**Background**

We make automation equipment and sell it through dealers, who install and service it. Small workshops ask them for a six-axis collaborative robot arm that loads machines and stacks goods beside people, without a fence. It will stand upright on our pedestal and work with our control cabinet.

**Goals**

- Payload 15 kg, with its centre up to 100 mm beyond the tool face, at a reach of 1300 mm from shoulder axis to wrist axis. Most jobs go out loaded and return empty; some keep the load on.
- Joint speeds of 100°/s for the first two axes, 150°/s for the next two and 180°/s for the last two.
- The base joint and the tool face turn one full turn each way.
- The wrist enters a machine door 250 mm wide.
- No cable outside the arm.
- A dealer reaches the drive electronics with hand tools, without separating a joint.
- Anyone trained can free a joint after a stop.

**Constraints**

- 500 arms a year, at a build cost of at most €9,000 each without the cabinet.
- Mass up to 70 kg, for a light hoist.
- IP54, against dust and coolant splash.
- ISO 10218-1 and ISO/TS 15066.
- Pedestal: eight M8 on a 218 mm circle, with two 4 mm pins on that circle.
- Tool face: ISO 9409-1-50-4-M6. Grippers plug into a 12-contact M12 socket with 24 V, 1 A and signals.
- The cabinet gives 48 V DC, with a mean of 600 W for the motors, a standing 48 V feed, a safety line and EtherCAT, through one M23 hybrid plug.
- We assemble and test in house, and mill and turn. Suppliers offer plastics, forging, sheet metal, extrusion, casting, circuit boards, heat treatment, cable sets and finishing.

**Design reasoning**

**What the stretched arm asks**

The worst pose is the arm held out level. The load weighs 15 × 9.81 = 147 N. I put the tool face 173.5 mm beyond the wrist axis, so the load hangs 273.5 mm from J5 and gives 40 N m there. With the arm's own weight, from my mass estimate, J5 carries 42 N m.

The split of the 1300 mm matters to the elbow. Each 80 mm moved from forearm to upper arm takes 12 N m off J3. I choose 730 and 570 mm. J3 then carries 124 N m from the load and about 35 from the arm, 159 in all. J2 carries 231 and about 158, so 389 N m. J1 stands upright and sees no weight torque.

**Two drives in one housing**

I could house each axis separately. At the shoulder a drive reaches 108 mm behind its face, and the next barrel has a radius of 104 mm, so the crossing would lie 212 mm from that face. With both drives in one housing, one ends just clear of the other's motor case, 62 mm from its axis, and the crossing lies at 170 mm. That is 42 mm shorter, with three castings instead of six. So there are three modules, for J1/J2, J3/J4 and J5/J6, of one layout in three sizes.

The links could be forks. At the wrist, cover and forearm already span 72 + 132 = 204 mm. A second cheek of only 30 mm would leave 8 mm a side in the door. I hold each module from one side and let the forearm curve back, so that J4 and J6 still lie on one line with J1.

**Torque, axis by axis**

The gears must be hollow and free of play, so I take strain wave sets of the hat type. The flexspline is fixed and the circular spline turns, which makes the true reduction one more than the nominal ratio.

- J1 and J2: size 40, 120 to 1. The motor's 4.3 N m × 121 is 520 N m, of which I count on 410 after losses, against 389. Peak is 800. The brake holds 7 × 121 = 847 N m.
- J3 and J4: size 25, 160 to 1. The motor gives about 169 N m after losses, but the gear's permitted mean is 140. Peak is 229, and the brake holds 322.
- J5 and J6: size 17, 120 to 1, rated 47 N m against 42, peak 70. The brake holds 85.

J3 is the tight one. Loaded out and empty back, its cubic mean is ((159³ + 35³)/2)^⅓ = 127 N m, which is within 140. With the load kept out level it is over. A size 32 unit is 132 mm across, against 108 for this one. Scaling the elbow's estimated 6.3 kg by the cube of that adds 5.2 kg, or 37 N m at J2, which has 21 to spare. The larger shoulder that follows would cost mass and money, so I keep size 25 and state the limit.

A crossed roller bearing carries each output, since the link hangs on one side only. J1's takes J2's 389 N m as a tilting moment on a 141 mm pitch circle. Its life needs the supplier's confirmation.

**A drive that is finished on the bench**

Each drive is a cartridge. The stator is bonded into a turned 6061 case and the magnet ring onto a hardened 42CrMo4 shaft. A spring-applied brake sits behind. A stainless tube runs from the output back through the rotor, so one board reads both motor and output angle. The cartridge slides into its housing, where only the output bearing's outer ring fits the bore. What lies behind is 0.4 mm smaller, so two fits never fight. Twelve screws through a polished joint ring clamp it.

Fourteen screws hold each link by friction. At J2, 14 × 11 kN × 0.15 × 61 mm gives 1,400 N m against a peak of 800. An M6 head alone would press on the casting with about 250 MPa, too much for A356. Laser-cut steel plates under seven screws each bring the mean down to 40 MPa. J6 bolts to a 6061 collar and needs none.

**Castings at 500 a year**

Housings, base and links are sand cast in A356, milled and painted. Die casting would need costly tools for six shapes and could not form the closed hollows; a sand core does. I also consider an extruded tube for the upper arm, but it needs two end castings and two more joints. The joint faces also lie 35 mm apart sideways, which a casting takes in its curve.

The upper arm has 8 mm walls and the forearm 6 mm. Taken as plain boxes at their narrowest closed sections, they see about 10 MPa under the peaks of J2 and J3. In the T6 temper, which the castings must have, A356 bears about 60 MPa in fatigue, so strength is ample there; the ends, with their openings, I will measure on the first arms.

The covers are black PC-ABS mouldings with 2.5 mm walls. Their screw bosses stop on metal, so the screws cannot crush the foam gaskets, which are set to a squeeze of about a third. The tool head is milled from 6061, since nearly every face of it is an interface.

**Wires through the joints**

The supply and bus lines run through the hollow outputs, with free bores of 19.7, 11.6 and 6.8 mm from shoulder to wrist. The thickest line in each is 5.2, 4.8 and 3.8 mm. A slip ring would cost more and carry EtherCAT less surely, so loose PTFE wires twist along the bore. They are wear parts. Plug pairs on sheet brackets join the lines inside the link ends.

One board in each module drives both its axes, under a slanted cover. The room is sealed, so no fan can bring in fresh air; at shoulder and elbow, gap pads and an aluminium plate take the bridges' heat to the housing. Contact is judged from motor current, which saves six torque sensors. After a stop, the pendant can release a chosen brake. Without it, there is a button for each axis on the drive board.

**Building and service**

Drives are built first, then slid into the housings, and the drive boards follow. The arm grows upward: base, shoulder, upper arm, elbow, forearm, wrist, tool head. Each link's screws and plugs are reached through its round openings, and the covers go on last. In service, four screws open a drive board and two open a plug pair. The plugs in the base are reached only from below, with the arm off its pedestal.

**Check against the brief**

- Payload at full reach: by static torque the drives bear it for work that returns empty, J2 with 5% to spare and J3 with 9%. Both margins rest on estimates and leave out acceleration, so real cycles must be worked out with weighed parts and measured losses; if they fail, J2 needs a stronger motor and J3 the size 32 gear. Motor heat and the life of the output bearings are to be tested. Missed at J3 for a load kept out level: 159 N m against 140 leaves (140/159)³, about two thirds, of the gear's life. Within the gear's mean it carries 12.7 kg there. Is that enough for your jobs that keep the load out level, or shall I go to size 32, with a heavier and dearer elbow and shoulder? I need your answer before castings are ordered for these two and for the parts that bolt to them.
- Reach: met, 730 + 570 = 1300 mm.
- Speeds: to be tested. At 150°/s the elbow motor turns at 4,025 rpm and its voltage crests at 44 of the 48 V, the shoulder's at 42 at 100°/s, which leaves little under load. If they fall short, these motors need windings for less voltage and more current.
- Full turns: met at J1 and J6, ±360°, limited by software without hard stops. The life of the twisting wires is to be tested.
- Door: met for the bare arm, 204 mm at every angle of J5 and J6; a gripper and its plug can stand out further.
- No outside cables: met, all lines run inside from the base inlet to the tool socket.
- Access to drive electronics: met, four socket screws open each module's cover and no joint is parted.
- Freeing a joint: missed in a power cut, since no brake opens without the standing 48 V; provided for while that is on, to be tested. Before release the cabinet must have a battery that keeps up the standing 48 V and the pendant's brake release, so that a trapped person can be freed in a power cut too. The cut itself must still switch off the safety line, as a stop does, or the battery would hold the brakes open while the motors go dead; the battery's size and cost are to be worked out.
- Mass: to be weighed; the specification is 60 kg.
- IP54: to be tested, also with coolant on the PC-ABS covers; if it cracks them, they need another plastic.
- ISO 10218-1 and ISO/TS 15066: to be tested, above all contact sensing by current alone. If that is too coarse, the joints need torque sensors. The 1 mm joint gaps admit no finger, but a hand fits between the links as J3 folds, so its travel or force there must be limited.
- Pedestal, tool face, gripper socket and cabinet plug: met, with eight 9 mm holes and two 4 mm pin holes on 218 mm, four M6 on 50 mm, 12 contacts with 24 V at 1 A, and an M23 inlet whose 28 A contacts carry 15.1 A at most in the mean.
- Supply: 12.5 A × 48 V = 600 W mean, to be measured. J2 lifting at full speed needs 389 × 1.75 = 680 W at its output, so short peaks go above the mean.
- Cost: not costed; quotes must be summed against the €9,000 before release. Sand castings, one drive layout in three sizes, twisting wires and the missing torque sensors serve it.

The model that follows has neither the battery nor a larger elbow gear.

design.py (build123d, millimetres) builds the pieces and their assembly, and ends with product, the parts list, where each made piece names the folder of its shop programs. Its other words: bodies: what moves as one, the first standing still; joins: how the copies of a body hold; joints: a tree, each at 0 in the pose drawn; couples: gears, screws, belts and cables; order: each copy with the way it comes from, and how far; show: about six seconds of the product at work; stands: false if it is held, hung or bolted down; mounted: what a wall, door or bench holds; yearly: how many are made in a year; spec: the ratings, loads, sizes and flows of such a product; drives: what moves each axis; tools: tool points with their payload; unit: two parts of one bought reducer or screw; harnesses: wires and cables with their ends, holds and runs, cut to length. Part 1 of 3:

FILE: design.py
"""Six-axis collaborative arm, 1300 mm reach: three dual-axis modules, two cast links, base and tool head."""

import functools
import math

from build123d import *
from build123d.topology import SkipClean


class Sizes:
    """A named set of sizes."""

    def __init__(self, **sizes):
        self.__dict__.update(sizes)


# ---------------------------------------------------------------- skeleton
SHOULDER_HEIGHT = 262
UPPER_ARM_LENGTH = 730
FOREARM_LENGTH = 570
WRIST_TO_FLANGE = 173.5
ELBOW_HEIGHT = SHOULDER_HEIGHT + UPPER_ARM_LENGTH
WRIST_HEIGHT = ELBOW_HEIGHT + FOREARM_LENGTH
JOINT_GAP = 1  # between a joint ring and the link that turns on it

# ---------------------------------------------------------------- modules
# A module's origin is where its axes cross; the barrel's drive looks along +X, the neck's along +Z.
# barrel: rows of x, radius, shift toward the neck.  rim: the cover's seam as three x, z.  dome: x, z of the cover's crown, and its radius.
# fixings: y, z and the x of the seat of each cover screw, the one opposite the neck first.
SHOULDER = Sizes(name="Shoulder", d=186, barrel_face=104, neck_face=170, ring_width=14, blend=13, wall=7,
                 barrel=[(104, 93, 0), (0, 104.3, -3), (-116, 95, 0)], rim=[(2, -108), (-52, -3), (-108, 97)], dome=(-115.5, 55, 700), edge=7,
                 fixings=[(0, -92, -58), (88, 0, -76), (0, 82, -110), (-88, 0, -76)], cover_screw=(4, 35), tip_screw=25, cover_grip=28, pillar=30)
ELBOW = Sizes(name="Elbow", d=116, barrel_face=68, neck_face=130, ring_width=15, blend=12, wall=5.5,
              barrel=[(68, 58, 0), (0, 63.7, -0.5), (-81, 55, 5)], rim=[(-1, -64), (-47, -4), (-71, 61)], dome=(-80.5, 12, 280), edge=6,
              fixings=[(0, -51, -42), (50, 0, -62), (0, 49, -74), (-50, 0, -62)], cover_screw=(3, 25), tip_screw=16, cover_grip=19, pillar=20)
WRIST = Sizes(name="Wrist", d=82, barrel_face=57, neck_face=104, ring_width=10, blend=16, wall=4.5,
              barrel=[(57, 41, 0), (0, 46.2, 0), (-73, 39, 4)], rim=[(-1, -46), (-38, -5), (-59, 44)], dome=(-72, 8, 150), edge=5,
              fixings=[(0, -34, -42), (34, 0, -54), (0, 32, -66), (-34, 0, -54)], cover_screw=(3, 25), tip_screw=20, cover_grip=19, pillar=20)
MODULES = (SHOULDER, ELBOW, WRIST)
COVER_WALL = 2.5
COVER_FILLET = COVER_WALL / 2  # where two walls meet inside a cover
COVER_GASKET = Sizes(t=2.7, free=4)  # closed-cell foam, squeezed by a third; 20 to 45% with the cover 0.5 off
O_RING = Sizes(cord=1.5, gland=1.2, width=2)  # squeezed 20%
RING_GAP = 0.2  # between a joint ring and its housing, so that the ring's screws clamp the drive
DRAFT = 1
EDGE_BREAK = 0.3  # the programs break the cut edges of base and forearm that a hand meets

# ---------------------------------------------------------------- links
# Upper arm, from J2 up: z, inner x, outer x, half width inside and outside, crown inside and outside, corner inside and outside.
UPPER_ARM_ROWS = [(0, 114, 208, 93, 89, 3, 12, 4, 4), (25, 114, 211, 92, 88, 3, 12, 5, 6), (80, 117, 216, 87, 84, 3, 10, 11, 18), (140, 122, 215, 82, 80, 3, 8, 16, 24),
                  (240, 120, 212, 76, 74, 3, 7, 17, 25), (340, 116, 207, 71, 69, 3, 7, 17, 25), (440, 110, 200, 66, 64, 3, 6, 17, 25), (540, 102, 189, 61, 60, 3, 6, 17, 24),
                  (625, 92, 178, 58, 56, 3, 6, 15, 21), (675, 84, 168, 58, 55, 3, 7, 10, 14), (710, 80, 160, 58, 54, 3, 8, 5, 6), (730, 79, 157, 58, 54, 3, 8, 4, 4)]
UPPER_ARM_WALL = 8
# Forearm, from its root face up: z, x of the back, x and half width of the crease, half width over the J4 axis.
FOREARM_ROWS = [(0, 58, 14, 56.3, 58), (27, 77, 47, 52, 58), (54, 93, 70, 48, 57), (82, 106, 88, 45, 54), (122, 118, 103, 42, 50), (170, 126, 113, 39, 45),
                (227, 131, 120, 36, 41), (275, 132, 122, 34, 38), (330, 132, 123, 33, 36), (365, 131, 122, 33, 36), (390, 129, 120, 36, 39), (410, 126, 117, 40.5, 43.5), (424, 124, 116, 41.5, 44.5)]
FOREARM_HOLLOW = [(-75, 58), (-30, 67), (0, 75), (22, 85), (37, 99), (49, 120), (59, 155), (66, 200), (71, 255), (74, 320), (73, 360), (67, 392), (63, 424), (63, 450)]  # x, z of its inner face
FOREARM_WALL = 6
FOREARM_EDGE = 5
FOREARM_CROWN = 4

# The round covers on the link ends: x of the seat and of the outer face, diameter, the opening under it, radius and length of its two screws, and whether their recesses are open to the rim.
SHOULDER.cap = Sizes(seat=195, face=216.5, d=158, opening=138, screws=68, length=20, notched=False)
ELBOW.cap = Sizes(seat=148, face=168.5, d=95, opening=84, screws=38.5, length=16, notched=True)
WRIST.cap = Sizes(seat=115, face=130, d=73, opening=61, screws=27.5, length=12, notched=True)
CAP_EDGE = 3
CAP_PLAY = 0.5  # round a cover in its milled recess
CAP_BAND = 3  # the foot of a cover's skirt is upright, for the gate; it lies down in the recess
CAP_THREAD, CAP_ENGAGED = (3, 7), 5
# The cover over J4 is as wide as the elbow's and lies flush in the forearm's curve. Its flat seat leans from the beam: enough for the spindle, yet its rim clears the screw circle
ROOT_SEAT = Sizes(z=65.5, tilt=10, pad=11, wall=6, screws_x=-1, length=10)
ROOT_RIBS = Sizes(apart=44, length=64, depth=9, t=1.6)
LINK_GASKET = Sizes(t=2, free=3)  # closed-cell foam, squeezed by a third
LUG_R, LUG_STOCK = 5, 2
CORNER_R = 6.5  # left by the cutter beside a lug

# ---------------------------------------------------------------- base
BASE_D = 238
BASE_RIM = 20
BASE_WAIST = (103, 48)
BASE_PCD = 218
BASE_BOLTS = 8
BASE_HOLE = 9
BASE_POCKET = 20
BASE_SEAT = 14
BASE_DOWEL = (4, 6)  # locating hole
BASE_ROOM = (174, 164)  # diameters at the foot and under the deck
BASE_PLATE = Sizes(d=202, t=2, recess=4, pcd=191, screws=8, first_at=11, o_ring=178)
INLET = Sizes(z=24, boss=42, bore=20, flange=26, screws=19.8, t=3, d=23, length=34.4, back=16)  # M23 receptacle

# ---------------------------------------------------------------- tool head
TOOL_TURN = -130  # where its socket points
TOOL_D = 82
TOOL_BORE, TOOL_CEILING = 62, 44
TOOL_PCD, TOOL_SCREWS, TOOL_SCREW_SINK, TOOL_DOWEL_AT = 71, 4, 6.5, 112
TOOL_SLOT = Sizes(length=4, width=3.02, depth=4.5)  # radial, for the dowel: it clocks the head, and the spigot alone centres it
COLLAR_SCREW = Sizes(length=25, sink=1.5)  # J6 has no washer plates; 5 of the bearing's 9 mm of thread are engaged
LIGHT_RING = Sizes(bore=78, height=2.5, free=3, window=8, window_height=5, lamps=(70, 160, 250, 340))  # clear silicone; it also seals the head
ISO_FLANGE = Sizes(spigot=63, height=6.5, recess=31.5, depth=6, pcd=50, thread=6, thread_depth=7, dowel=6)  # ISO 9409-1-50-4-M6
TOOL_BLOCK = Sizes(face=60, width=38, top=47, bottom=15, chamfer=3.5, corner=3, root=15)
TOOL_SOCKET = Sizes(z=32, flange=25, t=2.5, screws=18, bore=14, back=14, sleeve=16, proud=5)  # M12, A-coded
BUTTONS = Sizes(z=33, angles=(163, 197), thread=12, head=14, seat=39, depth=16)
TOOL_BOARD = Sizes(d=60, hole=10, post=6, power=(0, 15), bus=(0, -15), port=(15, 0), buttons=[(-12, 4), (-12, -4)])

# ---------------------------------------------------------------- fasteners
PITCH = {2: 0.4, 2.5: 0.45, 3: 0.5, 4: 0.7, 6: 1}
HEAD = {2: 3.8, 2.5: 4.5, 3: 5.5, 4: 7, 6: 10}  # ISO 4762
CLEARANCE = {2: 2.4, 2.5: 2.9, 3: 3.4, 4: 4.5, 6: 6.6}
COUNTERBORE = {2: 4.5, 2.5: 5, 3: 6, 4: 7.5, 6: 10.5}
SLIP, BOND = 0.04, 0.04  # off a shaft's diameter
K5, M7 = 0.01, 0.01  # on the diameter of a bearing's journal, and off the seat of an outer ring that turns

# ---------------------------------------------------------------- drives: two alike in each module
FIXED_SCREWS = 12
LINK_SCREWS = 14
OUTPUT_HOLES = LINK_SCREWS + 2  # two more screws hold the output together
WASHER_ARC = 135  # a washer plate lies under seven link screws
BOARD_T = 1.6
MOTOR_LEADS_AT, BRAKE_LEADS_AT, CASE_DOWEL_AT = 212, 148, 120
FLAT_DEPTH, FLAT_PLAY = 0.5, 0.2  # of the flats in the bought hubs, and off the shaft's width across them
DOWEL_PLAY = 0.1  # in a link's dowel hole
PILOT = Sizes(spline=1.5, brim=1, play=0.02, relief=0.2)  # depths of the H7/h6 spigots that centre the gear, and the air at their idle faces
CARTRIDGE_PLAY = 0.4  # off the diameters behind the output bearing, which alone centres a drive in its housing
BALL_SHOULDER = 1.2
TUBE_H6 = 0.01  # off the output tube's diameter
TRACKS = Sizes(t=1.2, over_board=1.4)  # an encoder ring's disc; it is set 0.5 over its reader with a feeler gauge
SET_SCREW = (2, 3)
HEAT_PLATE = Sizes(t=4, pad=4, hole=22, ear=6, corner=3, screw=(4, 12), thread=9, spot=15)
GROMMET = Sizes(lip=1.5, t=1.5)
BRACKET = Sizes(t=1.5, r=1.5, screws=13, foot=20, toe=3.5, width=12, riser=7.5, height=20, shelf=14, shelf_width=9, tip=4, waist=5, notch=3.5)


def link_face(m, face):
    """How far from the module's origin the link lies against it."""
    return face + m.ring_width + JOINT_GAP


def size_drive(m, **sizes):
    """Stacks a drive along its axis: z is 0 on the housing's face and rises toward the link."""
    m.__dict__.update(sizes)
    m.pitch_d = 2.54 * m.gear
    m.z_link = link_face(m, 0)
    m.z_bearing = m.ring_width - m.ring_plate
    m.z_spline = m.z_bearing + 0.5
    m.z_spline_seat = m.z_spline - PILOT.spline
    m.z_flange = m.z_spline + m.spline_w
    m.z_output = m.z_flange + m.flange_t
    m.z_floor = m.z_output + m.floor_t
    m.z_brim = m.z_bearing - m.roller.w
    m.z_plate = m.z_brim - m.brim_t
    m.z_case = m.z_plate - m.plate_t
    m.z_seat = m.z_case - m.case_flange
    m.z_stack = m.z_case - 1.5 - m.motor.coil
    m.z_stack_end = m.z_stack - m.motor.stack
    m.z_wall = m.z_stack_end - m.motor.coil - 1.5
    m.z_rear = m.z_wall - m.case_wall
    m.z_rear_ball = m.z_rear + 2
    m.z_journal_end = m.z_rear_ball - m.snap.t - m.snap.land
    m.z_hub = m.z_bearing - 1
    m.z_spring = m.z_hub - m.lip.w - 1.5
    m.z_front_ball = m.z_spring - m.spring.fitted - m.ball.w
    m.z_shaft_top = m.z_flange + 0.3
    m.z_clip = m.z_flange + 0.2 - m.clip.t - m.clip.land
    m.z_brake = m.z_rear - m.brake.h
    m.z_reader = m.z_rear - m.reader_post
    m.z_shaft_end = m.z_reader + TRACKS.over_board
    m.z_tube_end = m.z_reader - BOARD_T - TRACKS.over_board - TRACKS.t
    m.z_board = m.z_rear - m.board_post


size_drive(SHOULDER, gear=40, ratio=120, rated=410, peak=800, speed=100, screw=6, fixed_pcd=158, fixed_length=55, out_pcd=122, link_length=55, hold_length=35,
           roller=Sizes(bore=106, pitch=141, d=170, w=27, grams=(1420, 1330)), spline_d=135, spline_w=17, pilot_d=132, brim_t=4, gear_grams=(720, 400, 690),
           ring_plate=11.5, seal=Sizes(d=143, w=5), flange_t=12, floor_t=12, floor_hole=96, dowel=(5, 12), plate_t=4, bracket_r=20.5, washer=Sizes(width=14, t=3),
           case_d=124, play=0.1, case_flange=5, case_wall=6, case_screw=(4, 20), case_dowel=(4, 10), seat_bore=144, seat_depth=20,
           motor=Sizes(d=115, stack=25, coil=6.5, gap_d=87, bore=72, rim=2.8, slots=24, poles=28, wire=2.6, torque=4.3, amps=17.5, grams=(921, 367)),
           ball=Sizes(name="6808", bore=40, d=52, w=7, grams=(17, 15)), lip=Sizes(d=47, w=4), shaft_d=38, shaft_bore=27, clip=Sizes(groove=36, t=1.75, land=3),
           snap=Sizes(groove=38.5, t=1.5, width=2.3, land=3.3), spring=Sizes(t=0.5, free=3, fitted=1.5, newtons=70),
           tube=Sizes(stock=25.4, d=25, bore=22.1, seat=24.5, press=0.04, seal=(32, 4)), tube_ball=Sizes(name="6705", bore=25, d=32, w=4, grams=(4, 3)), sleeve_wall=1,
           brake=Sizes(d=88, h=17, pcd=78, screw=(4, 22), torque=7, grams=(560, 60)), tracks=Sizes(d=54.7, r=24.3, pairs=64), post=3, post_r=52, reader_post=23, tie_post=25, board_post=60,
           motor_plug="Mega-Fit 2x3", bridge_pitch=7, heat=Sizes(lugs=(40, 166), pad=(22, 24)),
           board=Sizes(d=150, across=104, hole=18, motor=(0, 44), encoder=(-38, 0), brake=(-34, -20), power=(-34, 21), bus=(-24, 50)))
size_drive(ELBOW, gear=25, ratio=160, rated=140, peak=229, speed=150, screw=4, fixed_pcd=100, fixed_length=45, out_pcd=74, link_length=40, hold_length=25,
           roller=Sizes(bore=66.5, pitch=88, d=108, w=20, grams=(430, 370)), spline_d=84, spline_w=10, pilot_d=81, brim_t=3, gear_grams=(165, 130, 150),
           ring_plate=10, seal=Sizes(d=90, w=4), flange_t=9, floor_t=8, floor_hole=56, dowel=(3, 8), plate_t=4, bracket_r=15.5, washer=Sizes(width=8.5, t=2),
           case_d=90, play=0.06, case_flange=4, case_wall=6, case_screw=(3, 16), case_dowel=(3, 8), seat_bore=91, seat_depth=15,
           motor=Sizes(d=85, stack=13, coil=5.5, gap_d=63, bore=51, rim=2.2, slots=18, poles=20, wire=2, torque=1.4, amps=10.9, grams=(334, 120)),
           ball=Sizes(name="6806", bore=30, d=42, w=7, grams=(14, 12)), lip=Sizes(d=37, w=4), shaft_d=28, shaft_bore=19, clip=Sizes(groove=26.6, t=1.5, land=2.3),
           snap=Sizes(groove=29, t=1.5, width=2.3, land=2.6), spring=Sizes(t=0.5, free=3, fitted=1.5, newtons=60),
           tube=Sizes(stock=17.2, d=17, bore=14, seat=16.5, press=0.03, seal=(23, 3)), tube_ball=Sizes(name="6703", bore=17, d=23, w=4, grams=(2, 2)), sleeve_wall=1,
           brake=Sizes(d=66, h=11, pcd=58, screw=(3, 16), torque=2, grams=(200, 24)), tracks=Sizes(d=43.2, r=18.5, pairs=32), post=3, post_r=37, reader_post=17, tie_post=20, board_post=35,
           motor_plug="pluggable 5.08 3", bridge_pitch=6.2, heat=Sizes(lugs=(28, 88), pad=(20, 24)),
           board=Sizes(d=102, across=68, hole=18, motor=(0, 37), encoder=(-25, -1), brake=(-21, -14), power=(-24, 13.5), bus=(-16, 32)))
size_drive(WRIST, gear=17, ratio=120, rated=47, peak=70, speed=180, screw=3, fixed_pcd=68, fixed_length=35, out_pcd=50, link_length=30, hold_length=16,
           roller=Sizes(bore=45, pitch=60, d=74, w=14, grams=(140, 130)), spline_d=58, spline_w=6.5, pilot_d=55.5, brim_t=2.5, gear_grams=(52, 45, 42),
           ring_plate=7.5, seal=Sizes(d=62, w=2.5), flange_t=7, floor_t=6.5, floor_hole=41, dowel=(2, 6), plate_t=3, bracket_r=11, washer=Sizes(width=8, t=1.5),
           case_d=60, play=0.04, case_flange=3, case_wall=4.5, case_screw=(2, 12), case_dowel=(2, 6), seat_bore=61, seat_depth=14,
           motor=Sizes(d=52, stack=15, coil=4, gap_d=37, bore=28, rim=1.6, slots=18, poles=20, wire=1.4, torque=0.5, amps=4.6, grams=(128, 55)),
           ball=Sizes(name="6704", bore=20, d=27, w=4, grams=(3, 3)), lip=Sizes(d=26, w=4), shaft_d=18, shaft_bore=12, clip=Sizes(groove=17, t=1.2, land=1.2),
           snap=Sizes(groove=19.2, t=1.2, width=1.75, land=1.8), spring=Sizes(t=0.3, free=2, fitted=1, newtons=17),
           tube=Sizes(stock=10.2, d=10, bore=8.2, seat=9.7, press=0.02, seal=(14, 3)), tube_ball=Sizes(name="6700", bore=10, d=15, w=4, grams=(1, 1)), sleeve_wall=0.5,
           brake=Sizes(d=47, h=12, pcd=41, screw=(2.5, 16), torque=0.7, grams=(115, 12)), tracks=Sizes(d=33, r=13.5, pairs=32), post=2.5, post_r=27.5, reader_post=18, tie_post=20, board_post=35,
           motor_plug="Micro-Fit 3", bridge_pitch=4.2, heat=None,
           board=Sizes(d=72, across=48, hole=10, motor=(0, 24), encoder=(-16, -1.25), brake=(-15, -11.5), power=(-15, 11), bus=(-11, 23)))

# ---------------------------------------------------------------- the four stretches of the supply and bus line
# lines: what each pin of the supply plug carries; the first is fused on the board that it leaves.  amps: the motors' mean.  aux: logic, tool and brakes, while these pull in.
# The plug pairs in the links: height, length of each half behind the mouth, and the distance between their two ties. A contact bears 9 A in the larger, 5 A in the smaller.
MINI_FIT, MICRO_FIT = Sizes(name="Mini-Fit", height=9.6, back=11, ties=56), Sizes(name="Micro-Fit", height=6.9, back=8, ties=36)
SUPPLY_LINES = ("+48V", "GND", "PE", "+48V_AUX", "+48V_SAFE")
BASE_TRUNK = Sizes(wire="AWG20", amps=12.5, aux=2.6, d=5.2, plug="Mini-Fit 2x5", inline=MINI_FIT, lines=SUPPLY_LINES + 2 * ("+48V",) + 3 * ("GND",))
ARM_TRUNK = Sizes(wire="AWG18", amps=6, aux=1.9, fuse=8, d=4.8, plug="Mini-Fit 2x3", inline=MINI_FIT, lines=SUPPLY_LINES + ("GND",))
FOREARM_TRUNK = Sizes(wire="AWG22", amps=3, aux=1.4, fuse=5, d=3.8, plug="Micro-Fit 2x3", inline=MICRO_FIT, lines=SUPPLY_LINES + ("GND",))
TOOL_TRUNK = Sizes(wire="AWG26", amps=0, aux=1, fuse=2, d=2.6, plug="JST PH 3", lines=("+48V_AUX", "GND", "PE"))
BUS_LINES = ("TXP", "TXN", "RXP", "RXN")
TOOL_LINES = ("+24V", "GND", "DI0", "DI1", "DI2", "DO0", "DO1", "DO2", "AI0", "AI1")
SOCKETS = ("power", "bus", "motor", "brake", "encoder")

BASE_HEIGHT = SHOULDER_HEIGHT - link_face(SHOULDER, SHOULDER.neck_face)
FOREARM_ROOT = link_face(ELBOW, ELBOW.neck_face)
FOREARM_TOP = FOREARM_LENGTH - FOREARM_ROOT
TOOL_HEIGHT = WRIST_TO_FLANGE - link_face(WRIST, WRIST.neck_face)
COLLAR_HEIGHT = WRIST.z_floor - WRIST.z_link
UP, DOWN = (Align.CENTER, Align.CENTER, Align.MIN), (Align.CENTER, Align.CENTER, Align.MAX)


# ================================================================ sketches, holes and patterns
def polar(radius, angle):
    return radius * math.cos(math.radians(angle)), radius * math.sin(math.radians(angle))


def circle_of(pcd, count, start=0.0):
    return [polar(pcd / 2, start + 360 * k / count) for k in range(count)]


def on_level(points, z, down=False):
    """Places on a face that looks up, or down."""
    return [Location((x, y, z), (180 * down, 0, 0)) for x, y in points]


def chamfered(profile):
    """A closed outline of (r, z); a third number chamfers that corner."""
    points = []
    for k, (r, z, *size) in enumerate(profile):
        for other in (profile[k - 1], profile[(k + 1) % len(profile)]) if size else (None,):
            share = size[0] / math.dist((r, z), other[:2]) if size else 0
            points.append((r + (other[0] - r) * share, z + (other[1] - z) * share) if size else (r, z))
    return points


def half_section(profile):
    return Face(Wire.make_polygon([(r, 0, z) for r, z in chamfered(profile)]))


def ring_section(bore, d, z0, z1, *edge):
    return half_section([(bore / 2, z0, *edge), (d / 2, z0, *edge), (d / 2, z1, *edge), (bore / 2, z1, *edge)])


def drill_point(d):
    return d / 2 * math.tan(math.radians(20))


def pilot_hole(d, depth, thread=True):
    """Diameter and depth of the hole that is drilled before a tap or a reamer."""
    return (d - PITCH[d], depth + 3 * PITCH[d]) if thread else (d - 0.1 - 0.1 * (d > 3), depth + 1)


def blind_hole(d, depth, thread=True):
    """A tapped or reamed hole below z = 0, with the end of its pilot hole."""
    pilot, deep = pilot_hole(d, depth, thread)
    return Solid.revolve(half_section([(0, 0), (d / 2, 0), (d / 2, -depth), (pilot / 2, -depth), (pilot / 2, -deep), (0, -deep - drill_point(pilot))]), 360, Axis.Z)


def fixed_holes(m):
    return circle_of(m.fixed_pcd, FIXED_SCREWS, 180 / FIXED_SCREWS)


def case_holes(m):
    return circle_of(m.fixed_pcd, 3, 60)


def case_dowel(m):
    return [polar(m.fixed_pcd / 2, CASE_DOWEL_AT)]


def holding_holes(m):
    return circle_of(m.out_pcd, 2, 90)


def link_holes(m):
    return [p for p in circle_of(m.out_pcd, OUTPUT_HOLES) if abs(p[0]) > 1]


def washer_holes(m):
    return [p for p in link_holes(m) if p[0] > 0]


def link_dowel(m):
    return [polar(m.out_pcd / 2, 180 / OUTPUT_HOLES)]


def brake_holes(m):
    return circle_of(m.brake.pcd, 3)


def reader_posts(m):
    return circle_of(2 * m.post_r, 2, 90)


def board_posts(m):
    return circle_of(2 * m.post_r, 4, 45)


def bracket_holes(m):
    return [(-m.bracket_r, side * BRACKET.screws / 2) for side in (1, -1)]


def earth_hole(m):
    return [(m.bracket_r + 3, 0)]


def heat_holes(m):
    return [(i * m.heat.lugs[0] / 2, k * m.heat.lugs[1] / 2) for i in (1, -1) for k in (1, -1)]


def square_of(side):
    return circle_of(side * math.sqrt(2), 4, 45)


def sink(m):
    """Depth of the counterbores for a drive's main screws."""
    return m.screw + (0.5 if m.screw > 3 else 0.3)


def fixed_thread_depth(m):
    return math.ceil(m.fixed_length - (m.ring_width - sink(m) - m.z_seat) + 1.5 * PITCH[m.screw])


def output_thread_depth(m):
    return 3 * m.screw


def lead_r(m):
    return (m.motor.d / 2 - m.motor.rim + m.motor.gap_d / 2 + 1.3) / 2


def lead_hole(m):
    """Middle and diameter of the hole that the three phase leads pass."""
    return polar(lead_r(m), MOTOR_LEADS_AT), math.ceil(3 * m.motor.wire + 1)


# ================================================================ sculpted bodies
def barrel_at(m, x):
    """Radius and shift of the barrel at x, on a parabola through its three rows."""
    weights = [math.prod((x - b[0]) / (a[0] - b[0]) for b in m.barrel if b is not a) for a in m.barrel]
    return [sum(w * row[k] for w, row in zip(weights, m.barrel)) for k in (1, 2)]


def barrel_body(m, inset=0.0, past=12):
    with BuildPart() as body:
        for x in (m.barrel[0][0] + past, 0, m.barrel[2][0] - past):
            radius, shift = barrel_at(m, x)
            with BuildSketch(Plane((x, 0, shift), x_dir=(0, 0.6, -0.8), z_dir=(1, 0, 0))):
                Circle(radius - inset)
        loft()
    return body.part


def neck_body(m, top, spokes=32, steps=8, sink=0.4):
    """The neck: round at its face, it flares into a saddle that ends just under the barrel's skin."""
    radius, rings = m.d / 2, [[] for _ in range(steps + 1)]
    for k in range(spokes):
        turn = math.tau * (k + 0.5) / spokes
        foot = Vector((radius + m.blend) * math.cos(turn), (0.985 * m.barrel[1][1] - sink) * math.sin(turn)) * (1 + 0.05 * math.sin(2 * turn) ** 2)
        way = foot.normalized()

        def height(reach):
            r, shift = barrel_at(m, way.X * reach)
            return shift + math.sqrt((r - sink) ** 2 - (way.Y * reach) ** 2)

        low = height(foot.length)
        knee = low + (height(foot.length - 0.01) - low) * 100 * (foot.length - radius)
        for i, ring in enumerate(rings):
            t = i / steps
            z = (1 - t) ** 3 * top + 3 * t * (1 - t) ** 2 * (0.75 * knee + 0.25 * top) + 3 * t * t * (1 - t) * knee + t ** 3 * low
            ring.append(way * (radius + (foot.length - radius) * t ** 3) + Vector(0, 0, z))
    rings.append([Vector(p.X / 2, p.Y / 2, 0) for p in rings[0]])
    wires = [Wire([Edge.make_spline(ring, periodic=True, parameters=list(range(spokes + 1)))]) for ring in rings]
    return Solid(Shell([Face(wires[0]), *Shell.make_loft(wires[:-1]).faces(), *Shell.make_loft(wires[-2:], ruled=True).faces(), Face(wires[-1])])).fix()


def rim_normal(m):
    """Square to the seam's chord, toward the cover."""
    (x0, z0), _, (x1, z1) = m.rim
    return Vector(z0 - z1, 0, x1 - x0).normalized()


def rim_circle(m):
    arc = Edge.make_three_point_arc(*[(x, 0, z) for x, z in m.rim])
    return arc.arc_center, arc.radius


def cover_side(m, offset=0.0):
    """All that lies on the cover's side of the seam, from offset on."""
    out, (a, _, b) = rim_normal(m), [Vector(x, 0, z) for x, z in m.rim]
    chord = Plane((a + b) / 2, x_dir=(0, 1, 0), z_dir=out)
    with BuildPart() as side:
        with BuildSketch(chord.offset(offset if m is SHOULDER else -0.9 * m.d)):
            Rectangle(2.5 * m.d, 3 * m.d)
        extrude(amount=2.5 * m.d)
        if m is not SHOULDER:
            centre, radius = rim_circle(m)
            with Locations(Plane(centre, x_dir=-out, z_dir=(0, 1, 0))):
                Cylinder(radius + offset, 3 * m.d, mode=Mode.SUBTRACT)
    return side.part


def domed_barrel(m, inset=0.0):
    x, z, radius = m.dome
    with BuildPart() as body:
        add(barrel_body(m, inset, 12 + inset))
        with Locations((x + radius, 0, z)):
            Sphere(radius - inset, mode=Mode.INTERSECT)
        fillet(body.faces().filter_by(GeomType.SPHERE)[0].edges(), m.edge - inset)
    return body.part


def eased(rows, count, level=()):
    """Rows at even steps of z, on curves that pass through the given ones without overshoot; level: the ends that run out straight."""
    rates = [[(v - u) / (b[0] - a[0]) for u, v in zip(a, b)] for a, b in zip(rows, rows[1:])]
    slopes = [rates[0], *([2 * p * q / (p + q) if p * q > 0 else 0 for p, q in zip(a, b)] for a, b in zip(rates, rates[1:])), rates[-1]]
    for end in level:
        slopes[end] = [1] + [0] * (len(rows[0]) - 1)
    out = []
    for i in range(count):
        z = rows[0][0] + (rows[-1][0] - rows[0][0]) * i / (count - 1)
        k = max(j for j in range(len(rows) - 1) if rows[j][0] <= z)
        h = rows[k + 1][0] - rows[k][0]
        t = (z - rows[k][0]) / h
        out.append([(1 + 2 * t) * (1 - t) ** 2 * a + t * (1 - t) ** 2 * h * p + t * t * (3 - 2 * t) * b + t * t * (t - 1) * h * q
                    for a, b, p, q in zip(rows[k], rows[k + 1], slopes[k], slopes[k + 1])])
    return out


def beam_section(row, inset):
    """A rounded oblong with crowned sides."""
    z, x0, x1, w0, w1, crown0, crown1, r0, r1 = row
    x0, x1, w0, w1 = x0 + inset, x1 - inset, w0 - inset, w1 - inset
    r0, r1 = (4 + (r - 4) * 0.75 if inset else r for r in (r0, r1))
    corners = [Vector(x0 + crown0, -w0, z), Vector(x1 - crown1, -w1, z), Vector(x1 - crown1, w1, z), Vector(x0 + crown0, w0, z)]
    flank = (w0 + w1) / 2 + 2
    sides = [Vector((x0 + x1) / 2, -flank, z), Vector(x1 + crown1, 0, z), Vector((x0 + x1) / 2, flank, z), Vector(x0 - crown0, 0, z)]
    ends = [[c + (sides[k + j] - c).normalized() * r for j in (-1, 0)] for k, (c, r) in enumerate(zip(corners, (r0, r1, r1, r0)))]
    return Wire([e for k in range(4) for e in (Edge.make_bezier(ends[k][0], corners[k], ends[k][1]), Edge.make_bezier(ends[k][1], sides[k], ends[(k + 1) % 4][0]))])


def with_round_ends(beam, *heights):
    """Closes a beam round the joint axes at those heights, by turning half of each end face about its axis."""
    faces = list(beam.faces())
    for z in heights:
        end = min(beam.faces().filter_by(Plane.XY), key=lambda f: abs(f.center().Z - z))
        half = end.split(Plane.XZ, Keep.BOTTOM if z else Keep.TOP)
        boss = Solid.revolve(half, 180, Axis((0, 0, z), (1, 0, 0)))
        faces = [f for f in faces if not f.is_same(end)] + [f for f in boss.faces() if f.geom_type != GeomType.PLANE]
    return Solid(Shell(faces)).fix()


@functools.cache
def upper_arm_body(inset=0):
    beam = Solid.make_loft([beam_section(row, inset) for row in eased(UPPER_ARM_ROWS, 30, level=(0, -1))])
    return with_round_ends(beam, 0, UPPER_ARM_LENGTH)


def forearm_section(row, inset):
    """A crowned back between two creases, and flanks that close round the J4 axis."""
    z, back, x, w, wide = row
    lean = 1 + 0.25 * max(0, 1 - z / 120)
    back, x, w, wide, nose = back - inset * lean, x - inset * 0.6 * min(1, x / 60), w - inset, wide - inset, ELBOW.d / 2 - inset
    flank = [(x * f, wide - (wide - w) * f * f) for f in (1, 0.67, 0.33)] + [(-nose * math.sin(a), wide * math.cos(a)) for a in (math.radians(d) for d in range(0, 90, 15))]
    points = [Vector(px, py, z) for px, py in flank + [(-nose, 0)] + [(px, -py) for px, py in flank[::-1]]]
    rough = Edge.make_spline(points)
    even = Edge.make_spline([rough @ (k / 28) for k in range(29)], parameters=list(range(29)))
    return Wire([even, Edge.make_spline([Edge.make_three_point_arc(points[-1], (back, 0, z), points[0]) @ (k / 10) for k in range(11)], parameters=list(range(11)))])


def forearm_hollow(inset=0.0):
    """The room on the inner side of the forearm's curve; its face is slightly crowned."""
    line = Edge.make_spline([(x, 0, z) for x, z in FOREARM_HOLLOW])
    points = [line @ (k / 30) + (line % (k / 30)).cross(Vector(0, -1, 0)) * inset for k in range(31)]
    corner = Vector(points[0].X, 0, points[-1].Z)
    outline = Wire([Edge.make_spline(points), Edge.make_line(points[-1], corner), Edge.make_line(corner, points[0])])
    return Solid.make_loft([Pos(FOREARM_CROWN * k * k, 70 * k, -FOREARM_CROWN * k * k) * outline for k in (-1, 0, 1)])


@functools.cache
def forearm_body(inset=0):
    top = FOREARM_ROWS[-1][0]
    with BuildPart() as beam:
        add(Solid.make_loft([forearm_section(row, inset) for row in eased(FOREARM_ROWS, 36, level=(-1,))]))
        add(forearm_hollow(inset), mode=Mode.SUBTRACT)
        inner_face = min(beam.faces(), key=lambda f: f.distance_to((0, 0, top / 2)))
        fillet([e for e in inner_face.edges() if e.bounding_box().min.Z < top - 1], FOREARM_EDGE - inset / 3)
    return with_round_ends(beam.solids()[0], top)


# ================================================================ the made pieces of a drive but for the joint ring
def housing_o_ring(m):
    """Bore of the O-ring between a joint ring and its housing."""
    return m.roller.d + 1


def joint_ring_profile(m):
    outer, seal_top, gland = m.d / 2 - 0.5, m.z_bearing + 1 + m.seal.w, housing_o_ring(m) / 2 + O_RING.cord
    return [(m.roller.d / 2, O_RING.gland, 0.4), (gland, O_RING.gland), (gland, RING_GAP), (outer, RING_GAP, 0.3), (outer, m.ring_width, 0.4),
            (m.spline_d / 2 + 0.5, m.ring_width, 0.3), (m.spline_d / 2 + 0.5, seal_top), (m.seal.d / 2, seal_top), (m.seal.d / 2, m.z_bearing, 0.3), (m.roller.d / 2, m.z_bearing)]


def make_joint_ring(m):
    """Clamps the drive in the housing and carries the output seal."""
    with BuildPart() as ring:
        revolve(half_section(joint_ring_profile(m)), Axis.Z)
        with Locations(*on_level(fixed_holes(m), m.ring_width)):
            CounterBoreHole(CLEARANCE[m.screw] / 2, COUNTERBORE[m.screw] / 2, sink(m))
    return ring.part


def coil_recess(m):
    """Inner and outer diameter of the room for the rear end windings."""
    return m.ball.d + 6, m.motor.d - m.motor.rim


def case_hub_top(m):
    return m.z_rear_ball + m.ball.w + BALL_SHOULDER


def motor_case_profile(m):
    flange, relief, shoulder, z_ball = (m.roller.d - CARTRIDGE_PLAY) / 2, coil_recess(m)[1] / 2, m.ball.d / 2 - BALL_SHOULDER, m.z_rear_ball + m.ball.w
    return [(m.ball.d / 2, m.z_rear, 0.4), (m.case_d / 2, m.z_rear, 0.5), (m.case_d / 2, m.z_seat), (flange, m.z_seat, 0.5),
            (flange, m.z_case, 0.3), (m.motor.d / 2, m.z_case, 0.5), (m.motor.d / 2, m.z_stack_end), (relief, m.z_stack_end), (relief, case_hub_top(m)),
            (shoulder, case_hub_top(m)), (shoulder, z_ball), (m.ball.d / 2, z_ball)]


def make_motor_case(m):
    """Holds the stator and the rotor's locating bearing, which the brake clamps against a shoulder; the boards stand on its back."""
    with BuildPart() as case:
        revolve(half_section(motor_case_profile(m)), Axis.Z)
        revolve(ring_section(*coil_recess(m), m.z_wall, m.z_stack_end), Axis.Z, mode=Mode.SUBTRACT)
        for points, d in ((fixed_holes(m), CLEARANCE[m.screw]), (case_holes(m), CLEARANCE[m.case_screw[0]]), (case_dowel(m), m.case_dowel[0])):
            with Locations(*on_level(points, m.z_case)):
                Hole(d / 2, m.case_flange)
        for points, d in ((brake_holes(m), m.brake.screw[0]), ([lead_hole(m)[0]], lead_hole(m)[1])):
            with Locations(*on_level(points, m.z_rear, down=True)):
                Hole(d / 2, m.case_wall + 1)
        with Locations(*on_level(reader_posts(m) + board_posts(m), m.z_rear, down=True)):
            add(blind_hole(m.post, 7), mode=Mode.SUBTRACT)
    return case.part


def bearing_plate_profile(m):
    outer, hub, spigot, pilot = (m.roller.d - CARTRIDGE_PLAY) / 2, m.ball.d / 2 + 4, (m.motor.d - SLIP) / 2, (m.roller.pitch - PILOT.play) / 2
    return [(spigot - 1.2, m.z_case - 1.5), (spigot, m.z_case - 1.5, 0.3), (spigot, m.z_case), (outer, m.z_case, 0.3), (outer, m.z_plate, 0.3), (pilot, m.z_plate),
            (pilot, m.z_plate + PILOT.brim, 0.1), (hub, m.z_plate + PILOT.brim, 1), (hub, m.z_hub, 0.5), (m.lip.d / 2, m.z_hub, 0.4), (m.lip.d / 2, m.z_hub - m.lip.w),
            (m.ball.bore / 2 + 1.5, m.z_hub - m.lip.w), (m.ball.bore / 2 + 1.5, m.z_spring), (m.ball.d / 2, m.z_spring),
            (m.ball.d / 2, m.z_front_ball), (m.ball.d / 2 + 0.5, m.z_front_ball - 1), (m.ball.d / 2 + 0.5, m.z_case, 0.3), (spigot - 1.2, m.z_case)]


def make_bearing_plate(m):
    """Closes the motor off from the gear and centres the flexspline; its hub carries the floating bearing, the wave spring and the shaft seal."""
    with BuildPart() as plate:
        revolve(half_section(bearing_plate_profile(m)), Axis.Z)
        for points, d in ((fixed_holes(m), m.screw), (case_holes(m), m.case_screw[0])):
            with Locations(*on_level(points, m.z_plate)):
                Hole(CLEARANCE[d] / 2)
    return plate.part


def rotor_shaft_profile(m):
    end, cam, journal, collar, seat = (m.shaft_d - SLIP) / 2, (m.shaft_d - BOND) / 2, (m.ball.bore + K5) / 2, m.ball.bore / 2 + BALL_SHOULDER, (m.motor.bore - BOND) / 2
    top, z_ball, (seal_d, seal_w), z_tube_ball = m.z_shaft_top, m.z_rear_ball + m.ball.w, m.tube.seal, m.z_brake + m.tube_ball.w
    return [((m.tube_ball.d - M7) / 2, m.z_shaft_end, 0.3), (end, m.z_shaft_end, 0.3), (end, m.z_journal_end), (journal, m.z_journal_end, 0.3), (journal, z_ball), (collar, z_ball),
            (collar, m.z_stack_end - 2), (seat, m.z_stack_end - 2, 0.5), (seat, m.z_stack + 2), (seat + 1.5, m.z_stack + 2), (seat + 1.5, m.z_stack + 4, 0.3), (collar, m.z_stack + 4),
            (collar, m.z_front_ball), (journal, m.z_front_ball), (journal, m.z_spline, 0.4), (cam, m.z_spline), (cam, top, 0.3), (seal_d / 2, top, 0.3), (seal_d / 2, top - seal_w),
            (m.shaft_bore / 2, top - seal_w), (m.shaft_bore / 2, z_tube_ball + 0.5), (m.tube_ball.d / 2 - 0.9, z_tube_ball), ((m.tube_ball.d - M7) / 2, z_tube_ball)]


def shaft_grooves(m):
    """Diameter, z and width of the grooves for the wave generator's circlip and for the locating bearing's snap ring."""
    return (m.clip.groove, m.z_clip, m.clip.t + 0.1), (m.snap.groove, m.z_rear_ball - m.snap.t - 0.05, m.snap.t + 0.05)


def flat_at(m):
    return (m.shaft_d - FLAT_PLAY) / 2 - FLAT_DEPTH


def make_rotor_shaft(m):
    """Hollow, with the output tube's seal and bearing in its bore, and two ground flats at each end. The brake disc floats on the rear pair.
    The wave generator is bonded to its seat and flats with retaining compound, which peak torque shears with 0.35 MPa; flats and circlip only secure it."""
    with BuildPart() as shaft:
        revolve(half_section(rotor_shaft_profile(m)), Axis.Z)
        for d, z, width in shaft_grooves(m):
            revolve(ring_section(d, m.ball.bore + 1, z, z + width), Axis.Z, mode=Mode.SUBTRACT)
        for z, align in ((m.z_spline, UP), (m.z_journal_end, DOWN)):
            with Locations(*on_level(circle_of(2 * flat_at(m) + 2, 2), z)):
                Box(2, m.shaft_d, 40, align=align, mode=Mode.SUBTRACT)
    return shaft.part


def output_flange_profile(m):
    outer, skirt = (m.spline_d - m.play) / 2, m.z_flange - PILOT.spline
    return [(m.tube.seat / 2, m.z_flange + 1, 0.1), (m.pitch_d / 2 + 0.4, m.z_flange + 1), (m.pitch_d / 2 + 0.4, m.z_flange), (m.pilot_d / 2, m.z_flange), (m.pilot_d / 2, skirt, 0.2),
            (outer, skirt, 0.2), (outer, m.z_output, 0.5), (m.tube.seat / 2, m.z_output, 0.3)]


def make_output_flange(m):
    """Its skirt centres it on the circular spline, and its rim centres the link."""
    with BuildPart() as flange:
        revolve(half_section(output_flange_profile(m)), Axis.Z)
        with Locations(*on_level(link_holes(m), m.z_output)):
            Hole(CLEARANCE[m.screw] / 2)
        with Locations(*on_level(holding_holes(m), m.z_output)):
            CounterBoreHole(CLEARANCE[m.screw] / 2, COUNTERBORE[m.screw] / 2, sink(m))
        with Locations(*on_level(bracket_holes(m) + earth_hole(m), m.z_output)):
            Hole(3 / 2)
        with Locations(*on_level(link_dowel(m), m.z_output)):
            add(blind_hole(m.dowel[0], m.dowel[1] / 2, thread=False), mode=Mode.SUBTRACT)
    return flange.part


def output_tube_profile(m):
    outer, bore, front, rear = (m.tube.d - TUBE_H6) / 2, m.tube.bore / 2, (m.tube.seat + m.tube.press) / 2, (m.tube.seat - PILOT.play) / 2
    return [(bore, m.z_tube_end), (rear, m.z_tube_end, 0.2), (rear, m.z_reader + 1), (outer, m.z_reader + 2), (outer, m.z_flange + 1), (front, m.z_flange + 1), (front, m.z_output, 0.2), (bore, m.z_output)]


def make_output_tube(m):
    """Brings the output's angle back through the rotor shaft to the encoder; it is ground for its seal and its bearing."""
    with BuildPart() as tube:
        revolve(half_section(output_tube_profile(m)), Axis.Z)
    return tube.part


def sleeve_d(m):
    return m.tube.bore - 0.4


def sleeve_ends(m):
    return m.z_tube_end - m.sleeve_wall, m.z_output + m.sleeve_wall


def make_cable_sleeve(m):
    """Lines the output tube; both ends are flared over it."""
    r, flare, (low, high) = sleeve_d(m) / 2, m.tube.seat / 2 - 0.2, sleeve_ends(m)
    with BuildPart() as sleeve:
        revolve(half_section([(r - m.sleeve_wall, low), (flare, low), (flare, m.z_tube_end), (r, m.z_tube_end), (r, m.z_output), (flare, m.z_output), (flare, high), (r - m.sleeve_wall, high)]), Axis.Z)
        fillet(sleeve.edges().filter_by(GeomType.CIRCLE).group_by(SortBy.RADIUS)[0], 1.2 * m.sleeve_wall)
    return sleeve.part


def encoder_socket_x(m):
    return -round(m.tracks.d / 2 + 3.5)


def encoder_board_outline(m):
    """Half a ring between the two encoder rings, with an arm to each post and a tab for the socket."""
    with BuildSketch() as outline:
        Circle(m.tracks.d / 2 + 2)
        with Locations((5.5, 0)):
            Rectangle(m.d, m.d, align=(Align.MIN, Align.CENTER), mode=Mode.SUBTRACT)
        SlotCenterToCenter(2 * m.post_r, 2 * m.post + 0.8, rotation=90)
        Rectangle(3.5 - encoder_socket_x(m), 12, align=(Align.MAX, Align.CENTER))
        fillet([v for v in outline.vertices() if abs(v.Y) < m.post_r - 1], 1)
        Circle(output_hub_r(m) + 0.5, mode=Mode.SUBTRACT)
        with Locations(*reader_posts(m)):
            Circle(m.post / 2 + 0.1, mode=Mode.SUBTRACT)
    return outline.sketch


def make_encoder_board(m):
    with BuildPart() as board:
        extrude(encoder_board_outline(m), BOARD_T)
    return board.part


def drive_board_outline(m):
    """Round, with two flats for the leads, a hole for the through cable, and notches that pass the cover's lugs."""
    with BuildSketch() as outline:
        Circle(m.board.d / 2)
        Rectangle(m.board.across, m.d, mode=Mode.INTERSECT)
        if m.fixings[1][0] - LUG_R - 1 < m.board.d / 2:
            with Locations(*circle_of(2 * m.fixings[1][0] + 10, 2, 90)):
                SlotCenterToCenter(10, 2 * LUG_R + 2, rotation=90, mode=Mode.SUBTRACT)
        Circle(m.board.hole / 2, mode=Mode.SUBTRACT)
        with Locations(*board_posts(m)):
            Circle(m.post / 2 + 0.1, mode=Mode.SUBTRACT)
    return outline.sketch


def make_drive_board(m):
    with BuildPart() as board:
        extrude(drive_board_outline(m), BOARD_T)
        if m is SHOULDER:  # pegs of the Mega-Fit sockets
            with GridLocations(21.7, 2 * (m.board.motor[1] + 3.2), 2, 2):
                Hole(1.5)
    return board.part


def heat_plate_corners(m):
    """Clockwise; each end is a fork that passes a cover lug."""
    h = HEAT_PLATE
    x, y = (v / 2 + h.ear for v in m.heat.lugs)
    fork = x - 2 * h.ear
    quarter = [(-x, y - h.corner), (h.corner - x, y), (-fork - h.corner, y), (-fork, y - h.corner), (-fork, m.fixings[1][0] - 8)]
    half = quarter + [(-px, py) for px, py in quarter[::-1]]
    return half + [(-px, -py) for px, py in half]


def make_heat_plate(m):
    """Carries the bridges' heat from the pads under the drive board to four lugs of the housing."""
    with BuildPart() as plate:
        with BuildSketch():
            Polygon(*heat_plate_corners(m)[::-1], align=None)
        extrude(amount=HEAT_PLATE.t)
        Hole(HEAT_PLATE.hole / 2)
        with Locations(*heat_holes(m)):
            Hole(CLEARANCE[HEAT_PLATE.screw[0]] / 2)
    return plate.part


def heat_pads(m):
    """One under each bridge."""
    return [(side * m.bridge_pitch / 2, side * (HEAT_PLATE.hole + m.heat.pad[1] + 2) / 2) for side in (1, -1)]


def make_heat_pad(m):
    """Soft; the transistors and shunts sink 1 mm into it."""
    with BuildPart() as pad:
        Box(*m.heat.pad, HEAT_PLATE.pad, align=UP)
    return pad.part


def make_grommet(hole, bore):
    """Slit; it sits in a board's middle and grips the line that comes through the joint."""
    r, lip, t = hole / 2, hole / 2 + GROMMET.lip, GROMMET.t
    with BuildPart() as grommet:
        revolve(half_section([(bore / 2, -t, 0.8), (lip, -t, 1), (lip, 0), (r, 0), (r, BOARD_T), (lip, BOARD_T), (lip, BOARD_T + t, 1), (bore / 2, BOARD_T + t, 0.8)]), Axis.Z, 358)
    return grommet.part


def make_washer_plate(m):
    """Spreads the link screws' force on the casting; two of them pass the lugs of a link's opening."""
    with BuildPart() as plate:
        with BuildSketch():
            SlotArc(Edge.make_circle(m.out_pcd / 2, start_angle=-WASHER_ARC / 2, end_angle=WASHER_ARC / 2), m.washer.width)
        extrude(amount=m.washer.t, dir=(0, 0, 1))
        with Locations(*washer_holes(m)):
            Hole(CLEARANCE[m.screw] / 2)
    return plate.part


def make_connector_bracket(plug):
    """A Z of sheet on an output flange; a plug pair lies on its shelf, between two ties."""
    b = BRACKET
    with BuildPart() as bracket:
        with BuildSketch(Plane.XZ) as side:
            Polygon((-b.toe, 0), (b.riser, 0), (b.riser, b.height - b.t), (b.shelf, b.height - b.t), (b.shelf, b.height), (b.riser - b.t, b.height), (b.riser - b.t, b.t), (-b.toe, b.t), align=None)
            for corner, radius in (((b.riser, 0), b.r + b.t), ((b.riser - b.t, b.height), b.r + b.t), ((b.riser - b.t, b.t), b.r), ((b.riser, b.height - b.t), b.r)):
                fillet(side.vertices().sort_by_distance(corner)[0], radius)
        extrude(amount=b.width / 2, both=True)
        Box(2 * b.toe, b.foot, b.t, align=UP)
        with Locations(*on_level(circle_of(b.screws, 2, 90), b.t)):
            Hole(CLEARANCE[3] / 2)
        with BuildSketch(Plane.XY.offset(b.height)):
            with Locations((b.shelf, 0)):
                Rectangle(b.shelf_width, plug.ties + 2 * b.tip)
                with GridLocations(b.shelf_width, plug.ties, 2, 2):
                    Rectangle(b.shelf_width - b.waist, b.notch, mode=Mode.SUBTRACT)
        extrude(amount=-b.t)
    return bracket.part

# ================================================================ the bought parts of a drive
def raceway(m, gap):
    """The vee in which the crossed rollers run, drawn as a ridge on the inner ring."""
    r, middle, roller = m.roller.pitch / 2 + gap - m.roller.w / 14, m.z_brim + m.roller.w / 2, m.roller.w / 7
    return [(r, m.z_brim), (r, middle - roller), (r + roller, middle), (r, middle + roller)]


def brim_lip(m):
    return m.roller.pitch / 2 + 1.2


def make_roller_outer_ring(m):
    """g6 in the housing's H7 bore; a rebate takes the lip of the flexspline's brim."""
    race, outer, rebate = raceway(m, 0.05), (m.roller.d - SLIP) / 2, m.z_brim + PILOT.brim + PILOT.relief
    with BuildPart() as ring:
        revolve(half_section([(brim_lip(m), m.z_brim), (brim_lip(m), rebate), (race[0][0], rebate), *race[1:], (race[0][0], m.z_bearing), (outer, m.z_bearing, 0.5), (outer, m.z_brim, 0.5)]), Axis.Z)
        with Locations(*on_level(fixed_holes(m), m.z_bearing)):
            Hole(CLEARANCE[m.screw] / 2)
        with Locations(*on_level(case_holes(m), m.z_brim, down=True)):
            Hole(m.case_screw[0] / 2, 2.5 * m.case_screw[0])
    return ring.part


def make_roller_inner_ring(m):
    race = raceway(m, -0.05)
    with BuildPart() as ring:
        revolve(half_section([*race, (race[0][0], m.z_spline), (m.pilot_d / 2, m.z_spline), (m.pilot_d / 2, m.z_spline_seat), (m.roller.bore / 2, m.z_spline_seat, 0.3), (m.roller.bore / 2, m.z_brim, 1)]), Axis.Z)
        with Locations(*on_level(circle_of(m.out_pcd, OUTPUT_HOLES), m.z_spline_seat)):
            add(blind_hole(m.screw, output_thread_depth(m)), mode=Mode.SUBTRACT)
    return ring.part


def make_circular_spline(m):
    """A spigot on each face: one in the output bearing's inner ring, one in the output flange."""
    with BuildPart() as ring:
        revolve(ring_section(m.pitch_d + 0.1, m.pilot_d - PILOT.play, m.z_spline_seat, m.z_flange, 0.3), Axis.Z)
        revolve(ring_section(m.out_pcd, m.spline_d - 0.1, m.z_spline + PILOT.relief, m.z_flange - PILOT.spline - PILOT.relief, 0.2), Axis.Z)
        with Locations(*on_level(circle_of(m.out_pcd, OUTPUT_HOLES), m.z_flange)):
            Hole(CLEARANCE[m.screw] / 2)
    return ring.part


def flexspline_wall(m):
    return round(0.012 * m.pitch_d, 1)


def make_flexspline(m):
    """Its brim's bore sits on the bearing plate, and its lip in the output bearing."""
    r, t, brim, low = m.pitch_d / 2 - 0.05, flexspline_wall(m), m.roller.pitch / 2, m.z_plate + PILOT.brim + 0.6
    outer, lip, lip_top = (m.roller.d - CARTRIDGE_PLAY) / 2, brim_lip(m) - PILOT.play / 2, m.z_brim + PILOT.brim
    with BuildPart() as hat:
        revolve(half_section([(r - t, low, t), (brim, low), (brim, m.z_plate, 0.2), (outer, m.z_plate, 0.3), (outer, m.z_brim, 0.3), (lip, m.z_brim), (lip, lip_top, 0.2), (brim, lip_top),
                              (brim, low + t), (r, low + t, t / 2), (r, m.z_flange), (r - t, m.z_flange)]), Axis.Z)
        for points, d in ((fixed_holes(m), m.screw), (case_holes(m), m.case_screw[0])):
            with Locations(*on_level(points, m.z_brim)):
                Hole(CLEARANCE[d] / 2)
    return hat.part


def flatted_bore(m):
    with BuildSketch() as bore:
        Circle(m.shaft_d / 2)
        Rectangle(2 * flat_at(m) + FLAT_PLAY, m.shaft_d + 1, mode=Mode.INTERSECT)
    return bore.sketch


def make_wave_generator(m):
    """The cam in its flexible bearing; it is elliptical and drawn round"""
    r, hub, ball = m.pitch_d / 2 - 0.1 - flexspline_wall(m), m.shaft_d / 2 + 4, 0.06 * m.pitch_d
    with BuildPart() as cam:
        revolve(half_section([(0, m.z_spline), (r, m.z_spline, 0.3), (r, m.z_flange - 0.3, 0.3), (hub, m.z_flange - 0.3), (hub, m.z_clip), (0, m.z_clip)]), Axis.Z)
        for z in (m.z_spline, m.z_flange):
            revolve(ring_section(2 * r - 3 * ball, 2 * r - ball, z - m.spline_w / 4, z + m.spline_w / 4), Axis.Z, mode=Mode.SUBTRACT)
        extrude(flatted_bore(m), m.z_flange, mode=Mode.SUBTRACT)
        with Locations((0, 0, m.z_spline)):
            Cone(m.shaft_d / 2 + 0.3, m.shaft_d / 2 - 1, 1.3, align=UP, mode=Mode.SUBTRACT)
    return cam.part


def make_circlip(m):
    with BuildPart() as clip:
        revolve(ring_section(m.clip.groove, m.shaft_d + 5, m.z_clip, m.z_clip + m.clip.t), Axis.Z, 345)
    return clip.part


def make_snap_ring(m):
    with BuildPart() as ring:
        revolve(ring_section(m.snap.groove, m.snap.groove + 2 * m.snap.width, m.z_rear_ball - m.snap.t, m.z_rear_ball), Axis.Z, 345)
    return ring.part


def make_stator(m):
    """Laminations, end windings and the first length of the three phase leads."""
    s = m.motor
    with BuildPart() as stator:
        revolve(ring_section(s.gap_d, s.d - BOND, m.z_stack_end, m.z_stack, 0.3), Axis.Z)
        revolve(ring_section(s.gap_d + 2.6, s.d - 2 * s.rim, m.z_stack_end - s.coil, m.z_stack + s.coil, 0.25 * s.coil), Axis.Z)
        with Locations((0, 0, m.z_stack + s.coil)):
            with PolarLocations(lead_r(m), s.slots):
                Box((s.d - s.gap_d) / 2, 1, 1.5 * s.coil, mode=Mode.SUBTRACT)
        with Locations(*[Rot(0, 0, MOTOR_LEADS_AT) * Pos(lead_r(m), k * (s.wire + 0.1), m.z_brake) for k in (-1, 0, 1)]):
            Cylinder(s.wire / 2, m.z_stack_end - m.z_brake, align=UP)
    return stator.part


def make_magnet_rotor(m):
    s = m.motor
    with BuildPart() as rotor:
        revolve(ring_section(s.bore, s.gap_d - 1.2, m.z_stack_end - 2, m.z_stack + 2, 0.3), Axis.Z)
        with Locations((0, 0, m.z_stack - s.stack / 2)):
            with PolarLocations(s.gap_d / 2, s.poles):
                Box((s.gap_d - s.bore) / 2, 0.5, s.stack + 6, mode=Mode.SUBTRACT)
    return rotor.part


def ball_race(ball, gap):
    r, w = (ball.bore + ball.d) / 4 + gap, ball.w
    return [(r + 6 * gap, 0), (r + 6 * gap, 0.15 * w), (r, 0.2 * w), (r + 0.15 * w, 0.4 * w), (r + 0.15 * w, 0.6 * w), (r, 0.8 * w), (r + 6 * gap, 0.85 * w), (r + 6 * gap, w)]


def make_ball_outer_ring(ball):
    with BuildPart() as ring:
        revolve(half_section([*ball_race(ball, 0.03), (ball.d / 2, ball.w, 0.3), (ball.d / 2, 0, 0.3)]), Axis.Z)
    return ring.part


def make_ball_inner_ring(ball):
    with BuildPart() as ring:
        revolve(half_section([*ball_race(ball, -0.03), (ball.bore / 2, ball.w, 0.3), (ball.bore / 2, 0, 0.3)]), Axis.Z)
    return ring.part


def make_wave_spring(m):
    """Four waves; their crests are drawn 0.3 into the floating bearing that they press on."""
    wave = (m.spring.fitted + 0.3 - m.spring.t) / 2
    middle = m.z_spring - m.spring.t - wave
    edges = [Edge.make_spline([(*polar(r, a), middle + wave * math.cos(math.radians(4 * a))) for a in range(0, 360, 9)], periodic=True) for r in (0.44 * m.ball.d, m.ball.d / 2 - 0.4)]
    with BuildPart() as spring:
        extrude(Face.make_surface_from_curves(*edges), amount=m.spring.t, dir=(0, 0, 1))
    return spring.part


def lip_seal_section(shaft, d, z, w):
    r, deep = shaft / 2, (d - shaft) / 2
    return half_section([(r + 0.3 * deep, z), (d / 2, z, 0.3), (d / 2, z + w, 0.3), (r + 0.65 * deep, z + w), (r + 0.65 * deep, z + 0.35 * w), (r + 0.35 * deep, z + 0.9 * w), (r, z + 0.9 * w), (r, z + 0.6 * w)])


def make_shaft_seal(m):
    with BuildPart() as seal:
        revolve(lip_seal_section(m.ball.bore, m.lip.d, m.z_hub - m.lip.w, m.lip.w), Axis.Z)
    return seal.part


def make_tube_seal(m):
    """Shuts the gear's grease room between rotor shaft and output tube."""
    d, w = m.tube.seal
    with BuildPart() as seal:
        revolve(lip_seal_section(m.tube.d - TUBE_H6, d, m.z_shaft_top - w, w), Axis.Z)
    return seal.part


def make_output_seal(m):
    with BuildPart() as seal:
        revolve(lip_seal_section(m.spline_d - 0.1, m.seal.d, m.z_bearing + 1, m.seal.w), Axis.Z)
    return seal.part


def brake_disc(m):
    """Diameter of the friction disc and the z of its two faces."""
    return m.brake.pcd - 2 * m.brake.screw[0] - 2, m.z_journal_end - 2.5, m.z_journal_end - 0.5


def make_brake_body(m):
    """Friction plate, armature and coil housing, with a notch for the motor's leads and a spigot that clamps the locating bearing."""
    d, z0, z1 = brake_disc(m)
    with BuildPart() as body:
        revolve(ring_section(m.shaft_d + 6, m.brake.d, m.z_brake, m.z_rear, 0.3), Axis.Z)
        revolve(ring_section(m.ball.d - 3, m.ball.d - SLIP, m.z_rear - 0.5, m.z_rear_ball), Axis.Z)
        revolve(ring_section(m.shaft_d, d + 1, z0 - 0.1, z1 + 0.1), Axis.Z, mode=Mode.SUBTRACT)
        revolve(ring_section(m.brake.d - 1.2, m.brake.d + 1, z0, z1), Axis.Z, mode=Mode.SUBTRACT)
        with Locations(*on_level(brake_holes(m), m.z_rear)):
            Hole(CLEARANCE[m.brake.screw[0]] / 2)
        with Locations(Rot(0, 0, MOTOR_LEADS_AT) * Pos(lead_r(m) + 3, 0, m.z_rear)):
            Box(6 + 2 * m.motor.wire, lead_hole(m)[1], m.brake.h, align=DOWN, mode=Mode.SUBTRACT)
    return body.part


def make_brake_disc(m):
    """It floats on the flats of the rotor shaft."""
    d, z0, z1 = brake_disc(m)
    hub = m.shaft_d / 2 + 2.5
    with BuildPart() as disc:
        revolve(half_section([(0, m.z_brake), (hub, m.z_brake), (hub, z0), (d / 2, z0), (d / 2, z1), (0, z1)]), Axis.Z)
        extrude(flatted_bore(m), m.z_reader, mode=Mode.SUBTRACT)
    return disc.part


def output_hub_r(m):
    return (m.tube.seat - PILOT.play) / 2 + SET_SCREW[1]


def motor_set_screw(m):
    """It bears on a flat of the rotor shaft."""
    return Plane((-flat_at(m) - SET_SCREW[1], 0, m.z_shaft_end + TRACKS.t + 1.2), z_dir=(-1, 0, 0))


def output_set_screw(m):
    """Its key comes from the encoder board's open side."""
    return Plane((output_hub_r(m), 0, m.z_tube_end + TRACKS.t + 1.6), z_dir=(1, 0, 0))


def make_encoder_ring(m, bore, z_disc, z_hub, screw):
    """The disc with the two tracks, on a hub with a set screw."""
    hub = abs(screw.origin.X)
    with BuildPart() as ring:
        revolve(half_section([(bore / 2, z_disc), (m.tracks.d / 2, z_disc, 0.2), (m.tracks.d / 2, z_disc + TRACKS.t, 0.2), (hub, z_disc + TRACKS.t), (hub, z_hub, 0.2), (bore / 2, z_hub, 0.2)]), Axis.Z)
        with Locations(screw):
            Hole(SET_SCREW[0] / 2, SET_SCREW[1] + 1)
    return ring.part


def make_motor_encoder_ring(m):
    return make_encoder_ring(m, m.shaft_d, m.z_shaft_end, m.z_brake - 0.5, motor_set_screw(m))


def make_output_encoder_ring(m):
    """It lies behind the encoder board, and its hub reaches through."""
    return make_encoder_ring(m, m.tube.seat, m.z_tube_end, m.z_reader + 0.5, output_set_screw(m))


# ================================================================ standard parts
@functools.cache
def make_cap_screw(d, length):
    with BuildPart() as screw:
        revolve(half_section([(0, -length), (d / 2, -length, 0.12 * d), (d / 2, 0), (HEAD[d] / 2, 0), (HEAD[d] / 2, d, 0.1 * d), (0, d)]), Axis.Z)
        with BuildSketch(Plane.XY.offset(d)):
            RegularPolygon({2: 1.5, 2.5: 2, 3: 2.5, 4: 3, 6: 5}[d] / 2, 6, major_radius=False)
        extrude(amount=-0.55 * d, mode=Mode.SUBTRACT)
    return screw.part
